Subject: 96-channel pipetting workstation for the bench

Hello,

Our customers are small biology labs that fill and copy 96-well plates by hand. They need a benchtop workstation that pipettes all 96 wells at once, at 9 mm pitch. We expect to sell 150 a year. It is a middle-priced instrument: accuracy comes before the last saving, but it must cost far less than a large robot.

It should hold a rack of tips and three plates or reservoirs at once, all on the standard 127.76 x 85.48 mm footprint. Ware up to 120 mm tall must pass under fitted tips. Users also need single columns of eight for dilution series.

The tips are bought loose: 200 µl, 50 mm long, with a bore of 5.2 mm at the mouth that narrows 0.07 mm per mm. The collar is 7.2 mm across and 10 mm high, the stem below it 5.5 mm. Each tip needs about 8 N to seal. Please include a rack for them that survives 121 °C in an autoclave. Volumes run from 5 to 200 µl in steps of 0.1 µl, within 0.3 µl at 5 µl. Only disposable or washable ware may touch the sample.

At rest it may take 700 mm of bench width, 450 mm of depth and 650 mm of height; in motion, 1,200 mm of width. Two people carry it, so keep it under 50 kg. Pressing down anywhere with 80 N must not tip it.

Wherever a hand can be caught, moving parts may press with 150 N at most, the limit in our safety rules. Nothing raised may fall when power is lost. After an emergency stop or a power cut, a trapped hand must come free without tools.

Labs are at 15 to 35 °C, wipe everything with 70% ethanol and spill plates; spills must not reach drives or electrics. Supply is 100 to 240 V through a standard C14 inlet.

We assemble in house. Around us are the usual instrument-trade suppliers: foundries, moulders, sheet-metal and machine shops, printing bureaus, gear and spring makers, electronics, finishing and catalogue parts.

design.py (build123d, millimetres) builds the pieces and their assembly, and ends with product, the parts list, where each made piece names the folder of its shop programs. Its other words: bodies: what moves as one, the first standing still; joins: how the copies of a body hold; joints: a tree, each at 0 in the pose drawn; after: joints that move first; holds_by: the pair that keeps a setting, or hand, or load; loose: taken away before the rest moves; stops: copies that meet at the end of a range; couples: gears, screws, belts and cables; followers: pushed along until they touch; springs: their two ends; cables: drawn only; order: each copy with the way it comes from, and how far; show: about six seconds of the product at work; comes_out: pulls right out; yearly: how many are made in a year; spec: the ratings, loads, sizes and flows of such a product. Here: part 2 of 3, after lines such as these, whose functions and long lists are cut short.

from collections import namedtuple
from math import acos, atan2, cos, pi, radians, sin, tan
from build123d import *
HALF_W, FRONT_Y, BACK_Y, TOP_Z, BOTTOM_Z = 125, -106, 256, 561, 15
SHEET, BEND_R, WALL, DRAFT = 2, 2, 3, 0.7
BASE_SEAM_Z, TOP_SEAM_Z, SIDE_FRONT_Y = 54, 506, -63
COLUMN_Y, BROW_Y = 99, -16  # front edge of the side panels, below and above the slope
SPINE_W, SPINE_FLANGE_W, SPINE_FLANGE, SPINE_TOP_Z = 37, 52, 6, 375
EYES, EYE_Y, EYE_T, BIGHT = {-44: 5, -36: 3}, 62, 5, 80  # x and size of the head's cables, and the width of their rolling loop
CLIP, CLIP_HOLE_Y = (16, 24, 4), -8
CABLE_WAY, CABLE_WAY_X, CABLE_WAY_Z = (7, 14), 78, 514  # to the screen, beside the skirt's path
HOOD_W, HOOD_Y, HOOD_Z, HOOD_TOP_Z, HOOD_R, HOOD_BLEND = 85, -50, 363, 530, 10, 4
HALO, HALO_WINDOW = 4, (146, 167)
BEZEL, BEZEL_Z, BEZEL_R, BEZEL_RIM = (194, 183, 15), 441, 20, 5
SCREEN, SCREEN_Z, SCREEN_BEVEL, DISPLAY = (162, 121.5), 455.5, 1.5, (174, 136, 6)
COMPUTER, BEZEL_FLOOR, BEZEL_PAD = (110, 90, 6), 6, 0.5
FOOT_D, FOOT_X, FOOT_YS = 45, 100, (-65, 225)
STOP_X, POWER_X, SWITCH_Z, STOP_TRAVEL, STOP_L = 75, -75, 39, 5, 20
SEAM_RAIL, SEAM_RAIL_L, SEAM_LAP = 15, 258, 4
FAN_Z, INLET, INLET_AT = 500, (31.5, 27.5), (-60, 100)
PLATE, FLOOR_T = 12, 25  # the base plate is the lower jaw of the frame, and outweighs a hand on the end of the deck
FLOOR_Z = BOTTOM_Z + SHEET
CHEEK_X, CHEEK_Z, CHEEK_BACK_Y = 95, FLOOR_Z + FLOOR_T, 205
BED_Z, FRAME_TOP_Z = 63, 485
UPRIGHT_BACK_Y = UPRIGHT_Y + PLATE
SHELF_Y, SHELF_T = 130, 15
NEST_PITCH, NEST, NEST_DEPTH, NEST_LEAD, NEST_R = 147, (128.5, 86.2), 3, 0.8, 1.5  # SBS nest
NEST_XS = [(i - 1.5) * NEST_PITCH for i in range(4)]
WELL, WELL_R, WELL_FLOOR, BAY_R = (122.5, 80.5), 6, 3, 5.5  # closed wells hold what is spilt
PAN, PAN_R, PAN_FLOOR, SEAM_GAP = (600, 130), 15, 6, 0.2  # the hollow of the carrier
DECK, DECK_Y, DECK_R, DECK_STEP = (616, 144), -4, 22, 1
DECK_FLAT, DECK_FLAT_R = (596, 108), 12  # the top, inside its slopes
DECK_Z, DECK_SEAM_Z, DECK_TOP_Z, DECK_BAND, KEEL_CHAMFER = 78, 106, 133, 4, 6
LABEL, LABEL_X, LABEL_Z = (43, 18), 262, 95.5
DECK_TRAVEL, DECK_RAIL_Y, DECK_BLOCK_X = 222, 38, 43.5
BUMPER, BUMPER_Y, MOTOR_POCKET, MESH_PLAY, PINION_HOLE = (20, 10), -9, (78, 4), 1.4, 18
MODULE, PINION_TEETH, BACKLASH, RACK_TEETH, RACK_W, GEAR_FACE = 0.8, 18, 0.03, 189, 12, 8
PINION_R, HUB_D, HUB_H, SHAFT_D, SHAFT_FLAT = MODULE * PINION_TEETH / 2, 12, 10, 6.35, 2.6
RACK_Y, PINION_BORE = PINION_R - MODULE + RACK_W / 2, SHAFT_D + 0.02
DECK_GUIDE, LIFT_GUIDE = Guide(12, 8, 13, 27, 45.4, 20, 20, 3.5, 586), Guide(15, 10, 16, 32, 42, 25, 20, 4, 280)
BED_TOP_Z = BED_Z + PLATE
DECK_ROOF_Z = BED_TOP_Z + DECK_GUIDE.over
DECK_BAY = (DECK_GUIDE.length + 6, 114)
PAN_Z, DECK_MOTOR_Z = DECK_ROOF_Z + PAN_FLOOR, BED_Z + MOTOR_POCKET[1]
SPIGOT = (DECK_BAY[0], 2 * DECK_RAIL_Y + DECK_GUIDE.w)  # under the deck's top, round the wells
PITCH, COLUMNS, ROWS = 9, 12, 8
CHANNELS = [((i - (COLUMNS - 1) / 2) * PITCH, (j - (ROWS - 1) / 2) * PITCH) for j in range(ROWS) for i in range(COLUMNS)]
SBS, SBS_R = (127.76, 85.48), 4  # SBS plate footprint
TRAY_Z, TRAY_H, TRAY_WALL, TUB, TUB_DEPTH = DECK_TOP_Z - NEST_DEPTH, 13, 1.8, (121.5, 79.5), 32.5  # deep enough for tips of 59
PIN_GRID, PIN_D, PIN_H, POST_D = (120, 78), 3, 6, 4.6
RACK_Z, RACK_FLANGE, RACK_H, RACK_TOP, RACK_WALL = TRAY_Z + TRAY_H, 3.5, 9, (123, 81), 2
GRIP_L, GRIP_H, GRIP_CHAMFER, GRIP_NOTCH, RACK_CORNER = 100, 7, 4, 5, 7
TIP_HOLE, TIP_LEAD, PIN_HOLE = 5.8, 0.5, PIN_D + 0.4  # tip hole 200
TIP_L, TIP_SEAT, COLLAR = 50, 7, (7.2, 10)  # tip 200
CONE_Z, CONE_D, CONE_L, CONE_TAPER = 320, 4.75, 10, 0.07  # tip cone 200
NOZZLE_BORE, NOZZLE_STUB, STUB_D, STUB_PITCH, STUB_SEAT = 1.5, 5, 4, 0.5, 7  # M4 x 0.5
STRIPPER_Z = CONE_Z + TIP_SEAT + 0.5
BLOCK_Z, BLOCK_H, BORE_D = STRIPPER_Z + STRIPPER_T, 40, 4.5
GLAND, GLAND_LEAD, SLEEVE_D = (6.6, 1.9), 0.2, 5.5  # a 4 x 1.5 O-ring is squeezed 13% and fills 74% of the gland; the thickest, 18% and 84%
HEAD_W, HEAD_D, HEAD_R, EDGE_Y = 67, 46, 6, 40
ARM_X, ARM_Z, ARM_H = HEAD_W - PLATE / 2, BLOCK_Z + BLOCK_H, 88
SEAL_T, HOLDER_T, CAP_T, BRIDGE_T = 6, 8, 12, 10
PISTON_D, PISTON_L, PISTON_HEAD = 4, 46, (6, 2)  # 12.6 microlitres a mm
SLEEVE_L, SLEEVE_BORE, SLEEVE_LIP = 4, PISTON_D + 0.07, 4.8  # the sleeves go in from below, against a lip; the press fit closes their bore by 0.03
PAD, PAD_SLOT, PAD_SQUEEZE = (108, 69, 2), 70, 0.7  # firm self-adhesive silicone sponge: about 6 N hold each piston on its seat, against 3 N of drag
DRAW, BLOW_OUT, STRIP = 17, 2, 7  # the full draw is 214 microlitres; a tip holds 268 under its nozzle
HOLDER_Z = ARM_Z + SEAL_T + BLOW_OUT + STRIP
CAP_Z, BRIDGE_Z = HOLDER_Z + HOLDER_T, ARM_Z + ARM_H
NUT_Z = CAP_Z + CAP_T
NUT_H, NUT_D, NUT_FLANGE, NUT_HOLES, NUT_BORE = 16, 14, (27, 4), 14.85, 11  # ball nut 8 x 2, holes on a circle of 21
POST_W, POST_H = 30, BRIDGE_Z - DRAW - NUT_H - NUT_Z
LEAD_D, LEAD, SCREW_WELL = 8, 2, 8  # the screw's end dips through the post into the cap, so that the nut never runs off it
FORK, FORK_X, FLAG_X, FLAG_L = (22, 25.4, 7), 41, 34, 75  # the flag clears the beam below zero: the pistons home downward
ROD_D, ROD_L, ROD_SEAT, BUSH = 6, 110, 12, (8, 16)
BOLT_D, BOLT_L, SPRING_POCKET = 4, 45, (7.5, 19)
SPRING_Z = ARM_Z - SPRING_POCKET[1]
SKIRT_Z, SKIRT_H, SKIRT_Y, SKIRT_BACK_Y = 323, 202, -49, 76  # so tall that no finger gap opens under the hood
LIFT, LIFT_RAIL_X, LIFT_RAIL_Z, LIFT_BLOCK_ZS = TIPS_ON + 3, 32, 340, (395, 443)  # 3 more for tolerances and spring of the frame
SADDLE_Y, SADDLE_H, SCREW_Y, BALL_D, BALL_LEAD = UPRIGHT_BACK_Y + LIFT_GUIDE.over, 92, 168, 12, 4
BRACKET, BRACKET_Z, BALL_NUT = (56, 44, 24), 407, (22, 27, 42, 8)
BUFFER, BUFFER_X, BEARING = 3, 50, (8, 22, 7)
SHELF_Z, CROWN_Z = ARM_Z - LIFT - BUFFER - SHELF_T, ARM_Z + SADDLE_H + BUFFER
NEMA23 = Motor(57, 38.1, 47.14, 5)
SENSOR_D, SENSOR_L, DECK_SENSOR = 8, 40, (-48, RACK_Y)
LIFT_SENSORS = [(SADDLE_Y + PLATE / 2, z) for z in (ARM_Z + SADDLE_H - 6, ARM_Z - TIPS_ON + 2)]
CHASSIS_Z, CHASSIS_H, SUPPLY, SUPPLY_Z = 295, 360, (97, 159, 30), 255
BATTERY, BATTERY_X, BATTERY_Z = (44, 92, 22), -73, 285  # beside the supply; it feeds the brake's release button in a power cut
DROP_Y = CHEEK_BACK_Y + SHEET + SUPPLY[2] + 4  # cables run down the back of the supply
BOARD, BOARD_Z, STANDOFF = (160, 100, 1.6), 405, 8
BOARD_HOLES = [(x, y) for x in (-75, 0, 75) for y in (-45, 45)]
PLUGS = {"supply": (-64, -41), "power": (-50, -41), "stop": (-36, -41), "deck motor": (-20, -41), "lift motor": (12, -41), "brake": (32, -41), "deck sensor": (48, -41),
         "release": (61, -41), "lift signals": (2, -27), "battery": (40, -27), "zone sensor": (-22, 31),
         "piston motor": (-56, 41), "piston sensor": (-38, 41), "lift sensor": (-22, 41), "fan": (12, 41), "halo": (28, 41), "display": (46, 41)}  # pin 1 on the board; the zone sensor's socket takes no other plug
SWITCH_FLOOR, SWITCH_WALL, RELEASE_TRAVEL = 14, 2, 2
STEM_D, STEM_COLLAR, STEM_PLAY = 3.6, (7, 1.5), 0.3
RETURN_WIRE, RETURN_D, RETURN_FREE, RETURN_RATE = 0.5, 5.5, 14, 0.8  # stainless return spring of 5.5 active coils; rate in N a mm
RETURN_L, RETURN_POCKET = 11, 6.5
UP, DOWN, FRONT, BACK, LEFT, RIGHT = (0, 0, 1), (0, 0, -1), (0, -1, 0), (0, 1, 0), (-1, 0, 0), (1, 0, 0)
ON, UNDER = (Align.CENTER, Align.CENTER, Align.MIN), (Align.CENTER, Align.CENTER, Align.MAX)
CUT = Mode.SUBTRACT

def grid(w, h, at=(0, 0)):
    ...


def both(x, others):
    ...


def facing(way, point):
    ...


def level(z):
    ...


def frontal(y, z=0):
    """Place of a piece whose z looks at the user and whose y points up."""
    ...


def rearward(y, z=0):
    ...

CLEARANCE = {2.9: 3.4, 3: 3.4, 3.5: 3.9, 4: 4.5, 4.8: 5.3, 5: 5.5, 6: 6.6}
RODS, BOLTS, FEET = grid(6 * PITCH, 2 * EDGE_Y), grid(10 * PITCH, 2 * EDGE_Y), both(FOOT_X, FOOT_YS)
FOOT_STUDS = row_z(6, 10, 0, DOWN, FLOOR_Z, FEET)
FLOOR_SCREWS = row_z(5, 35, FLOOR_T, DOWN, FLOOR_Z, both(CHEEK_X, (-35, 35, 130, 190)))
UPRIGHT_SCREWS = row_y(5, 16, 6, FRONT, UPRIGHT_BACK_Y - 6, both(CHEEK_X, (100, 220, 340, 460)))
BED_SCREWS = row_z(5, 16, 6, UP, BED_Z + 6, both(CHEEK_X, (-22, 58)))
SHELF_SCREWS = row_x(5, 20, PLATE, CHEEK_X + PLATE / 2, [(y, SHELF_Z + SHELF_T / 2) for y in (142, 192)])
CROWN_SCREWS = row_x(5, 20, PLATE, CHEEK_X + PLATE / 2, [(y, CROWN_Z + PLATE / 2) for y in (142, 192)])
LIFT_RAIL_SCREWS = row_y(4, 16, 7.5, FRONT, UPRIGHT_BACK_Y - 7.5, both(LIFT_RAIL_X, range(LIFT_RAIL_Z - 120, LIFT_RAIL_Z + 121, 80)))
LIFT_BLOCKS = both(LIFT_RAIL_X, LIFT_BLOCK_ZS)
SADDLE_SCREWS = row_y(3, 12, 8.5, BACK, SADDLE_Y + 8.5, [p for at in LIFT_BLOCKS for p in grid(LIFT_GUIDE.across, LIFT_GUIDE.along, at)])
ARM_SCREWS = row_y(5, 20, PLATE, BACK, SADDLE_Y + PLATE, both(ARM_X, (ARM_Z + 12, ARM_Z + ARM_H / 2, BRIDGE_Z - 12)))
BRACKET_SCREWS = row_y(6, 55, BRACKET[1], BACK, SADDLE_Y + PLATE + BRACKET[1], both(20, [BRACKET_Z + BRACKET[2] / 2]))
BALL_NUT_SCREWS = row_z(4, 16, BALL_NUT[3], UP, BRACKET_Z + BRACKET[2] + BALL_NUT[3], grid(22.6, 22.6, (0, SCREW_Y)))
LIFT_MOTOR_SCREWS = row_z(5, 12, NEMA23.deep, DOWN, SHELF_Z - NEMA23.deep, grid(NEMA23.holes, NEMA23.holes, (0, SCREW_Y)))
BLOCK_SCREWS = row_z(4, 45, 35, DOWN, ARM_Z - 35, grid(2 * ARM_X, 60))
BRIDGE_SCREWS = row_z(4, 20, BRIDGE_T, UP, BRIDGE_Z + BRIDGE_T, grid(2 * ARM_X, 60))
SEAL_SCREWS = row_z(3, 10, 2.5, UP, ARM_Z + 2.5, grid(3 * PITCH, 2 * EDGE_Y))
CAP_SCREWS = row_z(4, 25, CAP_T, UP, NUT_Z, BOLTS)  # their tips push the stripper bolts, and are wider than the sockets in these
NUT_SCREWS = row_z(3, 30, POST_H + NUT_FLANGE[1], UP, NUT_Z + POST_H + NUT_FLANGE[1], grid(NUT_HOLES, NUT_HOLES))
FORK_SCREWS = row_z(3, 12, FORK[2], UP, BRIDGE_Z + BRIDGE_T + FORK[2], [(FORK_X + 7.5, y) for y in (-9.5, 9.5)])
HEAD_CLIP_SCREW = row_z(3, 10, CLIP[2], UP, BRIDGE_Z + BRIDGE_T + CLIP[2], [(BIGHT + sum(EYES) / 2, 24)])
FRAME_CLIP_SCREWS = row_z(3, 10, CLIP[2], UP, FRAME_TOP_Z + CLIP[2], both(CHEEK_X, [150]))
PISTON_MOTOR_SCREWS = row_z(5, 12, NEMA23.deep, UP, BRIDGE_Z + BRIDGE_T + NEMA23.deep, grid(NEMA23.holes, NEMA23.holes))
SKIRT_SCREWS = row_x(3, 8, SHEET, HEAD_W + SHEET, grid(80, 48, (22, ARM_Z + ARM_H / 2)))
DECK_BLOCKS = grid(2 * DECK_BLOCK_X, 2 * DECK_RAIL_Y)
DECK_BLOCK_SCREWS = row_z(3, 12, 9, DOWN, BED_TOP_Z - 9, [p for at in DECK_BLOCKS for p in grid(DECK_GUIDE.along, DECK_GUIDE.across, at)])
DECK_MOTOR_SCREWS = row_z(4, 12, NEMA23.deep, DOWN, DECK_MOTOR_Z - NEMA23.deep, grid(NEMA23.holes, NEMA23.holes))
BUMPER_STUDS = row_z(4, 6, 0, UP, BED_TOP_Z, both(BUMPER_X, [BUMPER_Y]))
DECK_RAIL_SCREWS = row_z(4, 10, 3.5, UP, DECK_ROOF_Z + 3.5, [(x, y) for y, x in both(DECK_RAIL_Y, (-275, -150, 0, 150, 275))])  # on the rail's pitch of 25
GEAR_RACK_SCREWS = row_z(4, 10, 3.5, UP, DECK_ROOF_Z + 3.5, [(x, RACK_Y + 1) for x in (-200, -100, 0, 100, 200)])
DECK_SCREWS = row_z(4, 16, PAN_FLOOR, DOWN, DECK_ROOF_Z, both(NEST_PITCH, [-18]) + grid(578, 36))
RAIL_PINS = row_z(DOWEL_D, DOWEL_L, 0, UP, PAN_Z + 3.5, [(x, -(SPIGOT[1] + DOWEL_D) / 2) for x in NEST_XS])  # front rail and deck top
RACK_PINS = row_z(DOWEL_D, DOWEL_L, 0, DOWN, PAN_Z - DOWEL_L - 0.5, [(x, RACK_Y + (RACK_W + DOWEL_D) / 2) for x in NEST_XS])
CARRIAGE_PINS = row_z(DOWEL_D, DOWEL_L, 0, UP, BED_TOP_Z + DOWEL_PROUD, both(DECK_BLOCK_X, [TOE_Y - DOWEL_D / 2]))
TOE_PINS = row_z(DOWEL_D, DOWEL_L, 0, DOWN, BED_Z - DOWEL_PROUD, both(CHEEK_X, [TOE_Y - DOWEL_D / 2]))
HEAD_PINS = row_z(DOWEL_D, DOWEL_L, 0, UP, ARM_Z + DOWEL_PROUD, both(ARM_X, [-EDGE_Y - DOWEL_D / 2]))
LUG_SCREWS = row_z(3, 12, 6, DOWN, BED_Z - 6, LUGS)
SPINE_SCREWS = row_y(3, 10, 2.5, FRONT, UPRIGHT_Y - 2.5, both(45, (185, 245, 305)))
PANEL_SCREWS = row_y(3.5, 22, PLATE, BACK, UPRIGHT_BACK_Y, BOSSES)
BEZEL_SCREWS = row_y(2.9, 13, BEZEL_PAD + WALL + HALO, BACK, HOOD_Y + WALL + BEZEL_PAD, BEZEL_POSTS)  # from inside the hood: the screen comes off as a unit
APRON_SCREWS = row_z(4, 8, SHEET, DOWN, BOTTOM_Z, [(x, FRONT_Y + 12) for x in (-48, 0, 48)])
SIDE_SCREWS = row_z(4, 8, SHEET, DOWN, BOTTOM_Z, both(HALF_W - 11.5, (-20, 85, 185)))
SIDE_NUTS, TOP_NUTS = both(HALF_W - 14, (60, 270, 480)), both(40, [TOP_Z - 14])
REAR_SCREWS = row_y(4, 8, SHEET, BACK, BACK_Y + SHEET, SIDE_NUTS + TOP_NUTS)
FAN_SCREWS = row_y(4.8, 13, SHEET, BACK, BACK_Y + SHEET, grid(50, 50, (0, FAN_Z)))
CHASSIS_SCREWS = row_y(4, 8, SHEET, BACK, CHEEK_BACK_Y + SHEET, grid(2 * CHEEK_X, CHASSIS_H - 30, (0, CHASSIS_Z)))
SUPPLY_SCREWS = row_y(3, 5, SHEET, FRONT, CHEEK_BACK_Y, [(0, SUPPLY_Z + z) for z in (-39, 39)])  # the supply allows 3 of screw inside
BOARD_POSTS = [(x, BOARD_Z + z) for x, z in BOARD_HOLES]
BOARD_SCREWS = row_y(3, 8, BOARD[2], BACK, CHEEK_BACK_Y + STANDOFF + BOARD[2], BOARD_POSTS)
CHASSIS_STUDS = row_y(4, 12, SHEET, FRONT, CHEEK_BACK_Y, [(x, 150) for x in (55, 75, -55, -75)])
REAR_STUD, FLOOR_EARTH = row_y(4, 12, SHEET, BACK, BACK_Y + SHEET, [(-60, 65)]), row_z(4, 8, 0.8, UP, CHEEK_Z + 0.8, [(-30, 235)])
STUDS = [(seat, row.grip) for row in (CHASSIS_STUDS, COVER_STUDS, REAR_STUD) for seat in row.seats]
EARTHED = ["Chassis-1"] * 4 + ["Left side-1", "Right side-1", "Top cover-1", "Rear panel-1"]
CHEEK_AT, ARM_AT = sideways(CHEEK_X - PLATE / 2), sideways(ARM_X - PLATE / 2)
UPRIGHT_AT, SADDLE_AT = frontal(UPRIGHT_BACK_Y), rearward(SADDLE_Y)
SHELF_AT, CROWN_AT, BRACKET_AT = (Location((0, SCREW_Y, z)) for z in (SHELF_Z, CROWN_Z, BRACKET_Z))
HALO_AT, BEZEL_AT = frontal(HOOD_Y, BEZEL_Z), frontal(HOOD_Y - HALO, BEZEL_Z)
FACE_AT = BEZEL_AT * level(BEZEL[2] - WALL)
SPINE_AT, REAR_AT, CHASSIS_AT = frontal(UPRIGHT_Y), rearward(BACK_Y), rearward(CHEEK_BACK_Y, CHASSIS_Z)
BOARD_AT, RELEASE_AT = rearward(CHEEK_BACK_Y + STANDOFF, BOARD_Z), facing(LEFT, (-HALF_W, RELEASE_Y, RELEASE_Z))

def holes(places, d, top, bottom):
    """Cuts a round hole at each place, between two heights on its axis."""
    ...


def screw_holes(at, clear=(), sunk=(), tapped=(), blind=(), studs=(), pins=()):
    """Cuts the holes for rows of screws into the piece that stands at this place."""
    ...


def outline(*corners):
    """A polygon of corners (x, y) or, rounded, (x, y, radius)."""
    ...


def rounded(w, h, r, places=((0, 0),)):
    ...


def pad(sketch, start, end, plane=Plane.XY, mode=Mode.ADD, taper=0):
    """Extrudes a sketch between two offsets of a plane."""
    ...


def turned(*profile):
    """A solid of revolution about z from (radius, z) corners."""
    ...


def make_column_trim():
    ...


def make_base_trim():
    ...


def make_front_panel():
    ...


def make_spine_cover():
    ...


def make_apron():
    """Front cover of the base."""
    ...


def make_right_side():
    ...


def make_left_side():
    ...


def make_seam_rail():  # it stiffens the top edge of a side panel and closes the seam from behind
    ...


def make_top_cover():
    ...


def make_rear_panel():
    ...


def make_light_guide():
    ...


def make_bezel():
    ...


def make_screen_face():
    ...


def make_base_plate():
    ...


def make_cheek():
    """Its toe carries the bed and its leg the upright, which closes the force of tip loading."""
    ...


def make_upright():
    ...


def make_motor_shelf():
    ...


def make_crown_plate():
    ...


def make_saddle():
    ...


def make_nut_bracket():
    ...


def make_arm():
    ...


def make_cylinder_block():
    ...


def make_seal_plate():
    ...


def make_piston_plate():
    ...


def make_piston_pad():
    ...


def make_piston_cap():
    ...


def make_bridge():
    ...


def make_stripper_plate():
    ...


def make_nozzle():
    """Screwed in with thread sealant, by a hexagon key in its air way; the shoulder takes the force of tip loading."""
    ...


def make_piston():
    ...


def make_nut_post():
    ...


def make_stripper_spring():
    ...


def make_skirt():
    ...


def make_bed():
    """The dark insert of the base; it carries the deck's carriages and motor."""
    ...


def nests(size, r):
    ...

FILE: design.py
def make_deck_carrier():
    height = DECK_SEAM_Z - SEAM_GAP - DECK_Z
    with BuildPart() as part:
        pad(rounded(DECK[0] - 2 * DECK_STEP, DECK[1] - 2 * DECK_STEP, DECK_R - DECK_STEP, [(0, DECK_Y)]), 0, height)
        chamfer(part.edges().group_by(Axis.Z)[0], KEEL_CHAMFER)
        pad(rounded(*DECK_BAY, BAY_R), 0, DECK_ROOF_Z - DECK_Z, mode=CUT)
        pad(rounded(*PAN, PAN_R, [(0, DECK_Y)]), PAN_Z - DECK_Z, height, mode=CUT)
        screw_holes(level(DECK_Z), clear=[DECK_SCREWS], sunk=[DECK_RAIL_SCREWS, GEAR_RACK_SCREWS], pins=[RAIL_PINS, RACK_PINS])
    return part.part


def make_deck_top():
    height = DECK_TOP_Z - DECK_SEAM_Z
    with BuildPart() as part:
        pad(rounded(*DECK, DECK_R, [(0, DECK_Y)]), 0, DECK_BAND)
        with BuildSketch(Plane.XY.offset(DECK_BAND)), Locations((0, DECK_Y)):
            RectangleRounded(*DECK, DECK_R)
        with BuildSketch(Plane.XY.offset(height)):
            RectangleRounded(*DECK_FLAT, DECK_FLAT_R)
        loft(ruled=True)
        pad(rounded(*SPIGOT, WELL_R), 0, PAN_Z - DECK_SEAM_Z)
        pad(nests(NEST, NEST_R), height - NEST_DEPTH, height, mode=CUT)
        chamfer([e for wire in part.faces().sort_by(Axis.Z)[-1].inner_wires() for e in wire.edges()], NEST_LEAD)
        pad(nests(WELL, WELL_R), PAN_Z + WELL_FLOOR - DECK_SEAM_Z, height, mode=CUT)
        screw_holes(level(DECK_SEAM_Z), blind=[DECK_SCREWS])
    return part.part


def make_tray():
    """Tip tub on an SBS footprint: it stands on the nest's ledge, and lifts out to make room for a plate."""
    def less(size, by, r):
        return rounded(size[0] - 2 * by, size[1] - 2 * by, r - by)
    with BuildPart() as part:
        pad(rounded(*SBS, SBS_R), 0, TRAY_H, taper=DRAFT)
        pad(rounded(*TUB, WELL_R), 0, -TUB_DEPTH, taper=DRAFT)
        fillet(part.edges().group_by(Axis.Z)[0], TRAY_WALL + 1)
        pad(less(SBS, TRAY_WALL, SBS_R), TRAY_H, TRAY_WALL, mode=CUT, taper=DRAFT)
        pad(less(TUB, TRAY_WALL, WELL_R), TRAY_WALL, TRAY_WALL - TUB_DEPTH, mode=CUT, taper=DRAFT)
        fillet(part.edges().filter_by_position(Axis.Z, TRAY_WALL - TUB_DEPTH - 0.1, TRAY_WALL - TUB_DEPTH + 0.1), 1)
        with Locations(*[(x, y, TRAY_WALL) for x, y in grid(*PIN_GRID)]):
            add(turned((0, 0), (POST_D / 2 + 0.15, 0), (POST_D / 2, TRAY_H - TRAY_WALL), (PIN_D / 2 + 0.06, TRAY_H - TRAY_WALL),
                       (PIN_D / 2, TRAY_H - TRAY_WALL + PIN_H, 1.2), (0, TRAY_H - TRAY_WALL + PIN_H)))
    return part.part


def make_tip_rack():
    """Solid, so that it stays flat under the force of tip loading."""
    (w, d), top, half, mouth = RACK_TOP, RACK_H + GRIP_H, GRIP_L / 2, GRIP_NOTCH * tan(radians(30))
    with BuildPart() as part:
        pad(rounded(*SBS, 2.5), 0, RACK_FLANGE)
        with BuildSketch(Plane.XY.offset(RACK_FLANGE)) as block:
            Rectangle(w, d)
            chamfer(block.vertices(), RACK_CORNER)
        extrude(amount=RACK_H - RACK_FLANGE)
        for side in (-1, 1):
            notch = [(mouth, top), (0, top - GRIP_NOTCH), (-mouth, top)] if side > 0 else []  # marks the front
            grip = outline((-half, RACK_H), (half, RACK_H), (half, top - GRIP_CHAMFER), (half - GRIP_CHAMFER, top), *notch, (GRIP_CHAMFER - half, top), (-half, top - GRIP_CHAMFER))
            pad(grip, side * d / 2, side * (d / 2 - RACK_WALL), Plane.XZ)
        with Locations(*[(x, y, RACK_H) for x, y in CHANNELS]):
            CounterSinkHole(TIP_HOLE / 2, TIP_HOLE / 2 + TIP_LEAD, RACK_H, 90)
        holes(grid(*PIN_GRID), PIN_HOLE, RACK_FLANGE, 0)
    return part.part


FLANK = radians(20)
TOOTH = pi * MODULE / 2 - BACKLASH


def make_gear_rack():
    pitch, tip, root = pi * MODULE, MODULE - RACK_W / 2, 1.25 * MODULE
    thin, thick = TOOTH / 2 - MODULE * tan(FLANK), TOOTH / 2 + root * tan(FLANK)
    half = RACK_TEETH * pitch / 2
    teeth = [((k - RACK_TEETH // 2) * pitch + x, y) for k in range(RACK_TEETH)
             for x, y in ((-thick, tip + root), (-thin, tip - MODULE), (thin, tip - MODULE), (thick, tip + root))]
    with BuildPart() as part:
        pad(outline((-half, tip + root), *teeth, (half, tip + root), (half, RACK_W / 2), (-half, RACK_W / 2)), 0, GEAR_FACE)
        screw_holes(Location((0, RACK_Y, DECK_ROOF_Z - GEAR_FACE)), tapped=[GEAR_RACK_SCREWS])
    return part.part


def make_pinion():
    base, tip, root = PINION_R * cos(FLANK), PINION_R + MODULE, PINION_R - 1.25 * MODULE

    def flank(r, side):
        roll = acos(base / max(r, base))
        angle = side * (TOOTH / 2 / PINION_R + tan(FLANK) - FLANK - tan(roll) + roll)
        return r * cos(angle), r * sin(angle)
    radii = [base + (tip - base) * k / 4 for k in range(5)]
    with BuildPart() as part:
        Cylinder(HUB_D / 2, HUB_H, align=ON)
        with BuildSketch(Plane.XY.offset(HUB_H)):
            with BuildSketch(mode=Mode.PRIVATE) as tooth:
                with BuildLine():
                    for side in (-1, 1):
                        Spline(*[flank(r, side) for r in radii])
                    ThreePointArc(flank(tip, -1), (tip, 0), flank(tip, 1))
                    Polyline(flank(base, -1), flank(root - 1, -1), flank(root - 1, 1), flank(base, 1))
                make_face()
            Circle(root)
            with PolarLocations(0, PINION_TEETH):
                add(tooth.sketch)
        extrude(amount=GEAR_FACE)
        holes([(0, 0)], PINION_BORE, HUB_H + GEAR_FACE, 0)
        holes([facing(RIGHT, (0, 0, HUB_H / 2))], 3, HUB_D, 0)  # set screw on the shaft's flat
    return part.part


# ---- Electrics
def make_chassis():
    with BuildPart() as part:
        pad(rounded(2 * CHEEK_X + PLATE + 4, CHASSIS_H, 4), 0, SHEET)
        holes([(x, z - CHASSIS_Z) for x, z in BOARD_POSTS], 4.2, SHEET, 0)
        screw_holes(CHASSIS_AT, clear=[CHASSIS_SCREWS, SUPPLY_SCREWS], studs=[CHASSIS_STUDS])
    return part.part


def make_controller():
    with BuildPart() as part:
        Box(*BOARD, align=ON)
        holes(BOARD_HOLES, 3.2, BOARD[2], 0)
    return part.part


# ---- Bought parts
def ring(bore, outside, height, z=0):
    return turned((bore / 2, z), (outside / 2, z), (outside / 2, z + height), (bore / 2, z + height))


def stepped(z, *steps):
    """A round piece from (diameter, length) steps, upward from z."""
    with BuildPart() as part:
        for d, length in steps:
            with Locations((0, 0, z)):
                Cylinder(d / 2, length, align=ON)
            z += length
    return part.part


def make_cap_screw(d, length):
    with BuildPart() as part:
        add(stepped(-length, (d, length), ({3: 5.5, 4: 7, 5: 8.5, 6: 10}[d], d)))
        with BuildSketch(Plane.XY.offset(d)):
            RegularPolygon({3: 2.5, 4: 3, 5: 4, 6: 5}[d] / 2, 6, major_radius=False)
        extrude(amount=-0.55 * d, mode=CUT)
    return part.part


def make_round_screw(d, length, height):
    return turned((0, -length), (d / 2, -length), (d / 2, 0), (0.95 * d, 0), (0.95 * d, height * 0.4), (0.5 * d, height), (0, height))


def make_nut(d, flats, height):
    with BuildPart() as part:
        with BuildSketch():
            RegularPolygon(flats / 2, 6, major_radius=False)
            Circle(d / 2, mode=CUT)
        extrude(amount=height)
    return part.part


def make_motor(length, shaft):
    """NEMA 23: its face is z = 0, its shaft points up."""
    with BuildPart() as part:
        Box(NEMA23.side, NEMA23.side, length, align=UNDER)
        chamfer(part.edges().filter_by(Axis.Z), 3)
        Cylinder(NEMA23.pilot / 2, 1.6, align=ON)
        holes([(0, 0)], shaft + 0.1, 1.6, -20)
        holes(grid(NEMA23.holes, NEMA23.holes), 5.2, 0, -NEMA23.deep)
        holes(grid(NEMA23.holes, NEMA23.holes), 11, -NEMA23.deep, -length)
    return part.part


def make_deck_shaft():
    with BuildPart() as part:
        add(stepped(-20, (SHAFT_D, 40)))
        with Locations((SHAFT_FLAT + 1, 0, 5)):
            Box(2, SHAFT_D, 15, align=ON, mode=CUT)
    return part.part


def make_rail(guide, screws, at):
    """It runs along x and stands on z = 0, tapped from that side."""
    with BuildPart() as part:
        Box(guide.length, guide.w, guide.h, align=ON)
        with Locations((0, guide.w / 2, guide.h - 2.5), (0, -guide.w / 2, guide.h - 2.5)):
            Box(guide.length, 2, 2, mode=CUT)
        screw_holes(at, tapped=[screws])
    return part.part


def make_carriage(guide):
    with BuildPart() as part:
        with Locations((0, 0, guide.over)):
            Box(guide.block_l, guide.block_w, guide.over - 3.5, align=UNDER)
        Box(guide.block_l, guide.w + 0.1, guide.h + 0.05, align=ON, mode=CUT)
        with Locations((0, guide.w / 2, guide.h - 2.5), (0, -guide.w / 2, guide.h - 2.5)):
            Box(guide.block_l, 1.9, 1.9)
        holes(grid(guide.along, guide.across), 3, guide.over, guide.over - guide.deep)
    return part.part


def make_ball_nut():
    body_d, body_l, flange_d, flange_h = BALL_NUT
    with BuildPart() as part:
        add(stepped(-body_l, (body_d, body_l), (flange_d, flange_h)))
        holes([(0, 0)], BALL_D, flange_h, -body_l)
        screw_holes(BRACKET_AT * level(BRACKET[2]), clear=[BALL_NUT_SCREWS])
    return part.part


def make_drive_nut():
    with BuildPart() as part:
        add(stepped(0, NUT_FLANGE, (NUT_D, NUT_H - NUT_FLANGE[1])))
        holes([(0, 0)], LEAD_D, NUT_H, 0)
        screw_holes(level(NUT_Z + POST_H), clear=[NUT_SCREWS])
    return part.part


def make_fork_sensor():
    with BuildPart() as part:
        Box(*FORK, align=ON)
        with Locations((-FORK[0] / 2, 0)):
            Box(18, 5, FORK[2], align=ON, mode=CUT)
        screw_holes(Location((FORK_X, 0, BRIDGE_Z + BRIDGE_T)), clear=[FORK_SCREWS])
    return part.part


def make_cable_clip():
    with BuildPart() as part:
        add(make_block(*CLIP))
        holes([(0, CLIP_HOLE_Y)], CLEARANCE[3], CLIP[2], 0)
    return part.part


def make_display():
    with BuildPart() as part:
        add(make_block(*DISPLAY))
        Box(*COMPUTER, align=UNDER)
    return part.part


def make_mushroom():
    with BuildPart() as part:
        add(turned((0, -9), (7, -9), (7, 10.2), (13.7, 10.2), (13.7, 5.2), (14.8, 5.2), (14.8, 11), (19, 13), (19, STOP_L - 0.5, 2), (0, STOP_L)))
        with Locations((0, 0, 13.5)), PolarLocations(19.2, 48):
            Box(1.6, 1, 8, align=ON, mode=CUT)
    return part.part


def make_switch(d, collar_d, collar_h, depth, bore):
    """Panel switch; the panel's face is z = 0."""
    return turned((0, -depth), (d / 2, -depth), (d / 2, 0), (collar_d / 2, 0), (collar_d / 2, collar_h - 1.5), (collar_d / 2 - 1.5, collar_h),
                  (bore / 2, collar_h), (bore / 2, -SWITCH_FLOOR), (0, -SWITCH_FLOOR))


def make_push_switch():
    return make_switch(19, 23, 4, 32, 17.1)


def make_push_button():
    return turned((0, -12), (8.5, -12), (8.5, 5, 0.6), (0, 5))


def make_release_switch():
    back = -SWITCH_FLOOR - SWITCH_WALL
    with BuildPart() as part:
        add(make_push_switch())
        holes([(0, 0)], STEM_D + STEM_PLAY, -SWITCH_FLOOR, back)
        holes([(0, 0)], STEM_COLLAR[0] + STEM_PLAY, back, back - STEM_COLLAR[1] - RELEASE_TRAVEL - STEM_PLAY)
    return part.part


def make_release_button():
    """Its stem guides the spring, and the collar takes the preload behind the switch's floor."""
    with BuildPart() as part:
        add(make_push_button())
        holes([(0, 0)], RETURN_POCKET, RETURN_L - SWITCH_FLOOR, -SWITCH_FLOOR)
        add(stepped(-SWITCH_FLOOR - SWITCH_WALL - STEM_COLLAR[1], STEM_COLLAR, (STEM_D, SWITCH_WALL + RETURN_L)))
    return part.part


def make_release_spring():
    return ring(RETURN_D - 2 * RETURN_WIRE, RETURN_D, RETURN_L)


def make_foot():
    stud_z = FLOOR_Z + FOOT_STUDS.length
    return turned((0, 0), (FOOT_D / 2 - 1, 0, 2), (FOOT_D / 2, BOTTOM_Z), (6, BOTTOM_Z), (6, FLOOR_Z), (3, FLOOR_Z), (3, stud_z), (0, stud_z))


def make_tip():
    """Its mouth is z = 0."""
    r, h = COLLAR[0] / 2, COLLAR[1]
    return turned((2.6, 0), (r, 0), (r - 0.1, -h), (2.75, -h), (2.4, -19), (1.8, -19.5), (0.5, -TIP_L), (0.25, -TIP_L),
                  (1.45, -19.2), (2.05, -18.7), (2.32, -h), (2.6 - 8 * CONE_TAPER / 2, -8))


def make_block(w, h, t, r=1, threads=()):
    with BuildPart() as part:
        pad(rounded(w, h, r), 0, t)
        if threads:
            holes(threads, 3, 4, 0)
    return part.part


def make_fan():
    with BuildPart() as part:
        add(make_block(60, 60, 15, 4))
        holes(grid(50, 50), 4.3, 15, 0)
        add(ring(28, 57, 15), mode=CUT)
        with Locations((0, 0, 6)), PolarLocations(21, 7):
            Box(17, 9, 1.5, rotation=(35, 0, 0))
    return part.part


def make_inlet():
    """IEC 60320 C14, with fuse and filter; it snaps into the panel, whose outer face is z = 0."""
    with BuildPart() as part:
        Box(INLET[0] - 0.2, INLET[1] - 0.2, 40, align=UNDER)
        Box(INLET[0] + 4, INLET[1] + 4, 2.5, align=ON)
        with Locations((0, 0, -SHEET)):
            Box(INLET[0] + 1, 8, 1.5, align=UNDER)
        pad(outline((-12, -4), (12, -4), (12, 7), (7, 12), (-7, 12), (-12, 7)), -15, 2.5, mode=CUT)
        with Locations((-7, 2, -15), (7, 2, -15), (0, 6, -15)):
            Box(2, 4, 13, align=ON)
    return part.part


# ---- Assembly
STANDARDS = {"Cap screw": "ISO4762 M", "Button screw": "ISO7380 M", "Tapping screw": "TAPPING ", "Dowel pin": "ISO2338 "}
SCREWS = {}
for kind, rows in {
    "Cap screw": [FLOOR_SCREWS, UPRIGHT_SCREWS, BED_SCREWS, SHELF_SCREWS, CROWN_SCREWS, LIFT_RAIL_SCREWS, SADDLE_SCREWS, ARM_SCREWS, BRACKET_SCREWS,
                  BALL_NUT_SCREWS, LIFT_MOTOR_SCREWS, BLOCK_SCREWS, BRIDGE_SCREWS, SEAL_SCREWS, CAP_SCREWS, NUT_SCREWS, PISTON_MOTOR_SCREWS,
                  DECK_BLOCK_SCREWS, DECK_MOTOR_SCREWS, LUG_SCREWS, SPINE_SCREWS, FORK_SCREWS, HEAD_CLIP_SCREW, FRAME_CLIP_SCREWS],
    "Button screw": [SKIRT_SCREWS, APRON_SCREWS, SIDE_SCREWS, REAR_SCREWS, CHASSIS_SCREWS, SUPPLY_SCREWS, BOARD_SCREWS, FLOOR_EARTH,
                     DECK_RAIL_SCREWS, GEAR_RACK_SCREWS, DECK_SCREWS],
    "Tapping screw": [PANEL_SCREWS, BEZEL_SCREWS, FAN_SCREWS],
    "Dowel pin": [RAIL_PINS, RACK_PINS, CARRIAGE_PINS, TOE_PINS, HEAD_PINS],
}.items():
    for row in rows:
        SCREWS.setdefault((kind, f"{row.d}x{row.length}"), []).append(row)


def screws(kind, size):
    rows = SCREWS[kind, size]
    d, length = rows[0][:2]
    if kind == "Dowel pin":
        return [seat * level(-length) * stepped(0, (d, length)) for row in rows for seat in row.seats]
    screw = make_cap_screw(d, length) if kind == "Cap screw" else make_round_screw(d, length, d * (0.55 if kind == "Button screw" else 0.83))
    return [seat * screw for row in rows for seat in row.seats]


def copies(name, count, first=1):
    return [f"{name}-{k}" for k in range(first, first + count)]


def names(*wanted):
    """The copies in these rows of screws."""
    return [f"{kind} {size}-{k}" for (kind, size), rows in SCREWS.items()
            for k, row in enumerate((row for row in rows for _ in row.seats), 1) if any(row is w for w in wanted)]


def spread(piece, points, z):
    return [Location((x, y, z)) * piece for x, y in points]


def deck_guide_at(x, y):
    return Plane((x, y, DECK_ROOF_Z), RIGHT, DOWN).location


def lift_guide_at(x, z):
    return Plane((x, UPRIGHT_BACK_Y, z), UP, BACK).location


STOP_AT, POWER_AT = (facing(FRONT, (x, FRONT_Y, SWITCH_Z)) for x in (STOP_X, POWER_X))
PISTON_MOTOR_AT = Location((0, 0, BRIDGE_Z + BRIDGE_T), (180, 0, 0))
PINION_Z, BEARING_Z, TIP_AT = DECK_ROOF_Z - 1 - GEAR_FACE - HUB_H, CROWN_Z + PLATE - BEARING[2], (*CHANNELS[0], CONE_Z + TIP_SEAT)
LIFT_SCREW_L, PISTON_SCREW_L = BEARING_Z - SHELF_Z, BRIDGE_Z + BRIDGE_T - NUT_Z - DRAW + SCREW_WELL - 1
LIFT_MOTOR_L, PISTON_MOTOR_L, DECK_MOTOR_L = 135, 45, 51
DECK_SENSOR_Z, LIFT_SENSOR_X, FORK_Z = DECK_ROOF_Z - GEAR_FACE - 1 - SENSOR_L, HEAD_W + 3, BRIDGE_Z + BRIDGE_T + FORK[2] / 2
CLIPS = [seat * Location((0, -CLIP_HOLE_Y, -CLIP[2])) for row in (HEAD_CLIP_SCREW, FRAME_CLIP_SCREWS) for seat in row.seats]

if __name__ == "__main__":
    cheek, arm, tray, foot, nozzle, piston, spring = make_cheek(), make_arm(), make_tray(), make_foot(), make_nozzle(), make_piston(), make_stripper_spring()

    deck_rail = make_rail(DECK_GUIDE, DECK_RAIL_SCREWS, deck_guide_at(0, DECK_RAIL_Y))
    lift_rail = make_rail(LIFT_GUIDE, LIFT_RAIL_SCREWS, lift_guide_at(LIFT_RAIL_X, LIFT_RAIL_Z))
    deck_block, lift_block = make_carriage(DECK_GUIDE), make_carriage(LIFT_GUIDE)
    buffer, sensor, lock_nut = turned((0, 0), (5, 0), (4.2, -BUFFER), (0, -BUFFER)), stepped(0, (SENSOR_D, SENSOR_L)), make_nut(SENSOR_D, 13, 4)
    label, strip, standoff = make_block(*LABEL, 0.2, 3), make_block(1.5, 120, HALO, 0.3), ring(3, 4.2, STANDOFF)
    sleeve = turned((SLEEVE_BORE / 2, 0), (SLEEVE_D / 2 + 0.015, 0), (SLEEVE_D / 2 + 0.015, SLEEVE_L), (SLEEVE_LIP / 2, SLEEVE_L), (SLEEVE_BORE / 2, SLEEVE_L - 0.6))
    clip, seam_rail, toothed_washer = make_cable_clip(), make_seam_rail(), ring(4.3, 8, 0.8)
    clinch_nut = turned((2, -0.9), (2.7, -0.9), (2.7, 0), (3.95, 0), (3.95, 2), (2, 2))
    assembly = Compound(children=[
        level(FLOOR_Z) * make_base_plate(),  # Base plate-1
        *spread(foot, FEET, 0),  # Foot
        *[Location((x, 0, 0)) * CHEEK_AT * cheek for x in (-2 * CHEEK_X, 0)],  # Cheek
        UPRIGHT_AT * make_upright(),  # Upright-1
        SHELF_AT * make_motor_shelf(),  # Motor shelf-1
        CROWN_AT * make_crown_plate(),  # Crown plate-1
        SHELF_AT * make_motor(LIFT_MOTOR_L, BALL_D),  # Lift motor-1
        SHELF_AT * stepped(-20, (BALL_D, 20 + LIFT_SCREW_L), (BEARING[0], BEARING[2])),  # Lift screw-1
        Location((0, SCREW_Y, BEARING_Z)) * ring(13, BEARING[1], BEARING[2]),  # Bearing outer ring-1
        Location((0, SCREW_Y, BEARING_Z)) * ring(BEARING[0], 12.5, BEARING[2]),  # Bearing inner ring-1
        *[facing(way, (x, SADDLE_Y + PLATE / 2, z)) * buffer for way, z in ((DOWN, SHELF_Z + SHELF_T), (UP, CROWN_Z)) for x in (-BUFFER_X, BUFFER_X)],  # Buffer
        *[lift_guide_at(x, z) * lift_rail for x, z in both(LIFT_RAIL_X, [LIFT_RAIL_Z])],  # Lift rail
        *[lift_guide_at(x, z) * lift_block for x, z in LIFT_BLOCKS],  # Lift carriage
        SADDLE_AT * make_saddle(),  # Saddle-1
        BRACKET_AT * make_nut_bracket(),  # Nut bracket-1
        BRACKET_AT * level(BRACKET[2]) * make_ball_nut(),  # Ball nut-1
        *[Location((x, 0, 0)) * ARM_AT * arm for x in (-2 * ARM_X, 0)],  # Arm
        level(BLOCK_Z) * make_cylinder_block(),  # Cylinder block-1
        *spread(nozzle, CHANNELS, CONE_Z),  # Nozzle
        *spread(Torus(PISTON_D / 2 + 0.75, 0.75), CHANNELS, ARM_Z - GLAND[1] / 2),  # Piston seal
        level(ARM_Z) * make_seal_plate(),  # Seal plate-1
        *spread(sleeve, CHANNELS, ARM_Z),  # Guide sleeve
        *spread(piston, CHANNELS, CAP_Z + PAD_SQUEEZE - PISTON_L),  # Piston
        level(CAP_Z) * make_piston_pad(),  # Piston pad-1
        level(HOLDER_Z) * make_piston_plate(),  # Piston plate-1
        level(CAP_Z) * make_piston_cap(),  # Piston cap-1
        *spread(ring(ROD_D + 0.05, BUSH[0] + 0.03, BUSH[1]), RODS, NUT_Z - BUSH[1]),  # Bush
        *spread(stepped(0, (ROD_D, ROD_L)), RODS, ARM_Z - ROD_SEAT),  # Guide rod
        level(NUT_Z) * make_nut_post(),  # Nut post-1
        level(NUT_Z + POST_H) * make_drive_nut(),  # Drive nut-1
        Location((FLAG_X, 0, FORK_Z)) * stepped(-FLAG_L, (4, FLAG_L)),  # Home flag-1
        Location((FLAG_X, 0, NUT_Z)) * make_nut(4, 7, 3.2),  # Flag nut-1
        level(BRIDGE_Z) * make_bridge(),  # Bridge-1
        *[at * clip for at in CLIPS],  # Cable clip
        PISTON_MOTOR_AT * make_motor(PISTON_MOTOR_L, LEAD_D),  # Piston motor-1
        PISTON_MOTOR_AT * stepped(-20, (LEAD_D, 20 + PISTON_SCREW_L)),  # Piston screw-1
        level(STRIPPER_Z) * make_stripper_plate(),  # Stripper plate-1
        *spread(stepped(-5, (3, 5), (BOLT_D, BOLT_L), (7, 3)), BOLTS, BLOCK_Z),  # Stripper bolt
        *spread(spring, BOLTS, SPRING_Z),  # Stripper spring
        level(SKIRT_Z) * make_skirt(),  # Skirt-1
        Location(TIP_AT) * make_tip(),  # Tip-1
        *[at * sensor for at in (Location((*DECK_SENSOR, DECK_SENSOR_Z)), *(facing(RIGHT, (LIFT_SENSOR_X, *p)) for p in LIFT_SENSORS))],  # Home sensor
        Location((FORK_X, 0, BRIDGE_Z + BRIDGE_T)) * make_fork_sensor(),  # Piston sensor-1
        *[at * lock_nut for at in (Location((*DECK_SENSOR, BED_Z - 4)), *(facing(RIGHT, (CHEEK_X + PLATE / 2, *p)) for p in LIFT_SENSORS))],  # Lock nut
        level(BED_Z) * make_bed(),  # Bed-1
        level(BED_TOP_Z) * ring(PINION_HOLE, 28, 3),  # Drip ring-1
        *[seat * stepped(-BUMPER_STUDS.length, BUMPER_STUDS[:2], BUMPER) for seat in BUMPER_STUDS.seats],  # Deck buffer
        level(DECK_MOTOR_Z) * make_motor(DECK_MOTOR_L, SHAFT_D),  # Deck motor-1
        level(DECK_MOTOR_Z) * make_deck_shaft(),  # Deck shaft-1
        level(PINION_Z) * make_pinion(),  # Pinion-1
        facing(RIGHT, (SHAFT_FLAT + 3, 0, PINION_Z + HUB_H / 2)) * stepped(-3, (3, 3)),  # Set screw-1
        *[deck_guide_at(x, y) * deck_block for x, y in DECK_BLOCKS],  # Deck carriage
        *[deck_guide_at(0, y) * deck_rail for y in (-DECK_RAIL_Y, DECK_RAIL_Y)],  # Deck rail
        Location((0, RACK_Y, DECK_ROOF_Z - GEAR_FACE)) * make_gear_rack(),  # Gear rack-1
        level(DECK_Z) * make_deck_carrier(),  # Deck carrier-1
        level(DECK_SEAM_Z) * make_deck_top(),  # Deck top-1
        *[Location((x, 0, 0)) * frontal(DECK_Y + DECK_STEP - DECK[1] / 2, LABEL_Z) * label for x in (-LABEL_X, LABEL_X)],  # Warning label
        *spread(tray, [(x, 0) for x in NEST_XS], TRAY_Z),  # Tray
        Location((NEST_XS[0], 0, RACK_Z)) * make_tip_rack(),  # Tip rack-1
        Location() * make_apron(),  # Apron-1
        STOP_AT * make_switch(22, 27, 5, 42, 14.1),  # Stop switch-1
        STOP_AT * make_mushroom(),  # Stop mushroom-1
        STOP_AT * ring(22, 27, 4, -WALL - 4.5),  # Stop nut-1
        POWER_AT * make_push_switch(),  # Power switch-1
        POWER_AT * make_push_button(),  # Power button-1
        POWER_AT * ring(19, 24, 4, -WALL - 4.5),  # Power nut-1
        RELEASE_AT * make_release_switch(),  # Release switch-1
        RELEASE_AT * make_release_button(),  # Release button-1
        RELEASE_AT * level(-SWITCH_FLOOR) * make_release_spring(),  # Release spring-1
        RELEASE_AT * ring(19, 24, 4, -SHEET - 4),  # Release nut-1
        Location() * make_base_trim(),  # Base trim-1
        Location() * make_column_trim(),  # Column trim-1
        Location() * make_front_panel(),  # Front panel-1
        SPINE_AT * make_spine_cover(),  # Spine cover-1
        HALO_AT * make_light_guide(),  # Light guide-1
        *[HALO_AT * Location((x, 0, 0)) * strip for x in (0.75 - HALO_WINDOW[0] / 2, HALO_WINDOW[0] / 2 - 0.75)],  # LED strip
        BEZEL_AT * make_bezel(),  # Bezel-1
        FACE_AT * make_screen_face(),  # Screen face-1
        FACE_AT * Location((0, SCREEN_Z - BEZEL_Z, -DISPLAY[2])) * make_display(),  # Display-1
        Location() * make_left_side(),  # Left side-1
        Location() * make_right_side(),  # Right side-1
        Location() * make_top_cover(),  # Top cover-1
        *[Location((s * (HALF_W - SHEET), (BROW_Y + BACK_Y) / 2, TOP_SEAM_Z + SEAM_LAP - SEAM_RAIL), (0, 0, s * 90)) * seam_rail for s in (-1, 1)],  # Seam rail
        *[facing(FRONT, (x, BACK_Y - SHEET, z)) * clinch_nut for x, z in SIDE_NUTS + TOP_NUTS],  # Clinch nut
        REAR_AT * make_rear_panel(),  # Rear panel-1
        frontal(BACK_Y, FAN_Z) * make_fan(),  # Fan-1
        REAR_AT * Location((-INLET_AT[0], INLET_AT[1], SHEET)) * make_inlet(),  # Mains inlet-1
        CHASSIS_AT * make_chassis(),  # Chassis-1
        *[facing(BACK, (x, CHEEK_BACK_Y, z)) * standoff for x, z in BOARD_POSTS],  # Standoff
        *[seat * Rotation(180, 0, 0) * stepped(0, (4, 12)) for seat, _ in STUDS],  # Earth stud
        *[seat * level(-grip - 0.8) * toothed_washer for seat, grip in [*STUDS, (FLOOR_EARTH.seats[0], 0)]],  # Toothed washer
        *[seat * level(-grip - 4) * make_nut(4, 7, 3.2) for seat, grip in STUDS],  # Earth nut
        rearward(CHEEK_BACK_Y + SHEET, SUPPLY_Z) * make_block(*SUPPLY, threads=[(0, -39), (0, 39)]),  # Power supply-1
        rearward(CHEEK_BACK_Y + SHEET, BATTERY_Z) * Location((-BATTERY_X, 0, 0)) * make_block(*BATTERY),  # Brake battery-1
        BOARD_AT * make_controller(),  # Controller-1
        *screws("Cap screw", "3x10"),  # Cap screw 3x10
        *screws("Cap screw", "3x12"),  # Cap screw 3x12
        *screws("Cap screw", "3x30"),  # Cap screw 3x30
        *screws("Cap screw", "4x12"),  # Cap screw 4x12
        *screws("Cap screw", "4x16"),  # Cap screw 4x16
        *screws("Cap screw", "4x20"),  # Cap screw 4x20
        *screws("Cap screw", "4x25"),  # Cap screw 4x25
        *screws("Cap screw", "4x45"),  # Cap screw 4x45
        *screws("Cap screw", "5x12"),  # Cap screw 5x12
        *screws("Cap screw", "5x16"),  # Cap screw 5x16
        *screws("Cap screw", "5x20"),  # Cap screw 5x20
        *screws("Cap screw", "5x35"),  # Cap screw 5x35
        *screws("Cap screw", "6x55"),  # Cap screw 6x55
        *screws("Button screw", "3x5"),  # Button screw 3x5
        *screws("Button screw", "3x8"),  # Button screw 3x8
        *screws("Button screw", "4x8"),  # Button screw 4x8
        *screws("Button screw", "4x10"),  # Button screw 4x10
        *screws("Button screw", "4x16"),  # Button screw 4x16
        *screws("Dowel pin", "4x12"),  # Dowel pin 4x12
        *screws("Tapping screw", "2.9x13"),  # Tapping screw 2.9x13
        *screws("Tapping screw", "3.5x22"),  # Tapping screw 3.5x22
        *screws("Tapping screw", "4.8x13"),  # Tapping screw 4.8x13
    ])


def made(material, finish, *pieces, **more):
    return {name: {"folder": name.lower().replace(" ", "_"), "material": material, "finish": finish, **more} for name in pieces}


def bought(what, finish, material, grams, threads=(), **more):
    return {"bought": what, "finish": finish, "material": material, "grams": grams, **({"threads": list(threads)} if threads else {}), **more}


def thread(male, d, pitch, start, end, points=((0, 0),)):
    return [{"male": male, "d": d, "pitch": pitch, "from": [x, y, start], "to": [x, y, end]} for x, y in points]


def put(what, way=UP, travel=40):
    return {"put": [what] if isinstance(what, str) else what, "from": way, "travel": travel}


def drive_in(*rows):
    """A step for the screws of each row that point the same way."""
    steps = []
    for row in rows:
        ways = [tuple(round(v) for v in Plane(seat).z_dir) for seat in row.seats]
        steps += [put([n for n, w in zip(names(row), ways) if w == way], way, row.length + 8) for way in dict.fromkeys(ways)]
    return steps


def group(name, *steps):
    return {"group": name, "steps": list(steps)}


def earth(piece):
    """Steps for the earth studs of a piece."""
    return [put(f"{name}-{k}", [side * round(v) for v in Plane(STUDS[k - 1][0]).z_dir], 14) for k, on in enumerate(EARTHED, 1) if on == piece
            for name, side in (("Earth stud", 1), ("Toothed washer", -1), ("Earth nut", -1))]


def lug(k):
    seat, grip = STUDS[k - 1]
    return tuple(round(v, 1) for v in (seat * level(-grip - 2)).position + Vector(DOWN) * 4.5)


def cable(d, finish, *points):
    """Points are (x, y, z) on the frame, or (x, y, z, body)."""
    at = [Vector(p[:3]) for p in points]
    ways = [(at[min(k + 1, len(at) - 1)] - at[max(k - 1, 0)]).normalized() for k in range(len(at))]
    return {"d": d, "finish": finish, "through": [[p[3] if len(p) > 3 else "frame", list(p[:3]), [round(v, 2) for v in way]] for p, way in zip(points, ways)]}


def from_plug(name, d, *points):
    x, z, y = -PLUGS[name][0], BOARD_Z + PLUGS[name][1], CHEEK_BACK_Y + STANDOFF + BOARD[2]
    return cable(d, "black rubber", (x, y, z), (x, y + 16, z), *points)


def to_base(name, d, *points):
    """Down behind the power supply and forward under the chassis."""
    x = -PLUGS[name][0]
    return from_plug(name, d, (x, DROP_Y, 340), (x, DROP_Y, 255), (x, DROP_Y, 170), (x / 2, 225, 70), *points)


def to_top(name, d, *points):
    x = -PLUGS[name][0]
    return from_plug(name, d, (x, 230, 480), (x, 205, 515), *points)


def to_head(name, x, aside, *points):
    """Through an eye of the spine cover and up to the clip on the bridge."""
    d, y = EYES[x], EYE_Y + aside
    z, bight = BRIDGE_Z + BRIDGE_T + CLIP[2] + d / 2, [(round(x + BIGHT / 2 * (1 - cos(a)), 1), y, round(355 - BIGHT / 2 * sin(a), 1)) for a in (pi / 4, pi / 2, 3 * pi / 4, pi)]
    return to_top(name, d, (x, 165, 518), (x, 100, 500), (x, EYE_Y, 420), (x, EYE_Y, SPINE_TOP_Z), (x, EYE_Y, 355), *bight,
                  (x + BIGHT, 62, z - 14, "head"), (x + BIGHT, 50, z, "head"), (x + BIGHT, 36, z, "head"), *points)


def to_screen(name, d, side, z, *points):
    """Over the clip on a cheek and forward beside the skirt's path, through the hood."""
    x, clip_z = side * CABLE_WAY_X, FRAME_TOP_Z + CLIP[2] + d / 2
    return to_top(name, d, *[(side * CHEEK_X + z - CABLE_WAY_Z, y, clip_z) for y in (175, 160)], (side * 88, 100, 502), (x, 0, z), (x, -35, z), (x, HOOD_Y, z), *points)


def deck_turn(x):
    return round(-x / PINION_R * 180 / pi, 2)


LIFT_TURN, PISTON_TURN = -360 / BALL_LEAD, -360 / LEAD  # degrees a mm
LIGHT, DARK, SILVER = "#d4d5d6 paint", "#3e4042 paint", "#c6c7cb paint"
# The lift's torque is held to 0.04 N m going down: 57 N, and 117 N with the head's weight. The second limit, 0.7 N m for 1 kN, is an input that
# runs through the lower sensor of the cheek, so that no program can call it while there is room for a finger between nozzles and rack.
LIFT_UNIT = "integrated servo motor NEMA 23 24 V 100 W 0.9 N m peak, with encoder, two torque limits, spring-applied brake of 0.25 A and ball screw 12 x 4"
PISTON_UNIT, DECK_UNIT = "stepper motor NEMA 23 24 V 1.5 A 0.8 N m with ball screw 8 x 2, for 1 kN of thrust", "stepper motor NEMA 23 24 V 1.5 A 1 N m"
DECK_GUIDE_UNIT, LIFT_GUIDE_UNIT = "miniature linear guide size 12 x 586, rail tapped from below", "miniature linear guide size 15 x 280, rail tapped from below"
STOP_UNIT, POWER_UNIT = "emergency stop switch 22 mm, 24 V 10 A, two poles, normally closed, twist to release", "latching push switch 19 mm, 24 V 10 A"
RELEASE_UNIT = (f"momentary push switch 19 mm, 24 V 2 A, with its compression spring {RETURN_WIRE} x {RETURN_D}, free length {RETURN_FREE}, {RETURN_RATE} N/mm, "
                "operating force 4 N")
NOZZLES, SEALS, SLEEVES, PISTONS = (copies(name, len(CHANNELS)) for name in ("Nozzle", "Piston seal", "Guide sleeve", "Piston"))
SUPPLY_FOOT_Z, INLET_Y = SUPPLY_Z - SUPPLY[1] / 2, BACK_Y + SHEET - 40

product = {
    "name": "Benchtop 96-channel pipetting workstation",
    "yearly": 150,
    "pieces": {
        **made("mild steel S235", "dark grey paint", "Base plate"),
        **made("aluminium 6061-T6", "aluminium", "Cheek", "Motor shelf", "Crown plate", "Saddle", "Nut bracket", "Seal plate",
               "Piston plate", "Piston cap", "Nut post", "Bridge", "Stripper plate"),
        **made("aluminium 6061-T6", "aluminium", "Cylinder block",
               threads=thread(False, STUB_D, STUB_PITCH, 0, STUB_SEAT, CHANNELS) + thread(False, 3, 0.5, BLOCK_H, BLOCK_H - 8.5, grid(3 * PITCH, 2 * EDGE_Y))),
        **made("aluminium 6063-T6", "aluminium", "Seam rail"),
        **made("aluminium 6061-T6", DARK, "Upright", "Arm", "Bed", "Screen face"),
        **made("aluminium 6061-T6", LIGHT, "Deck carrier", "Deck top"),
        **made("aluminium 5052-H32", LIGHT, "Left side", "Right side", "Top cover", "Rear panel"),
        **made("aluminium 5052-H32", "#5c68a4 paint", "Skirt"),
        **made("aluminium 5052-H32", "aluminium", "Chassis"),
        **made("cast polyurethane", SILVER, "Column trim"),
        **made("cast polyurethane", DARK, "Front panel"),
        **made("PA12", SILVER, "Base trim"),
        **made("PA12", LIGHT, "Apron"),
        **made("PA12", DARK, "Spine cover", "Bezel"),
        **made("PET", "#1c6ee0 plastic", "Light guide"),
        **made("PP", "#e6e6e6 plastic", "Tray"),
        **made("aluminium 6061-T6", "#535d96 anodised aluminium", "Tip rack"),
        **made("foam", "#b5502e plastic", "Piston pad"),
        **made("stainless steel 303", "stainless steel", "Gear rack"),
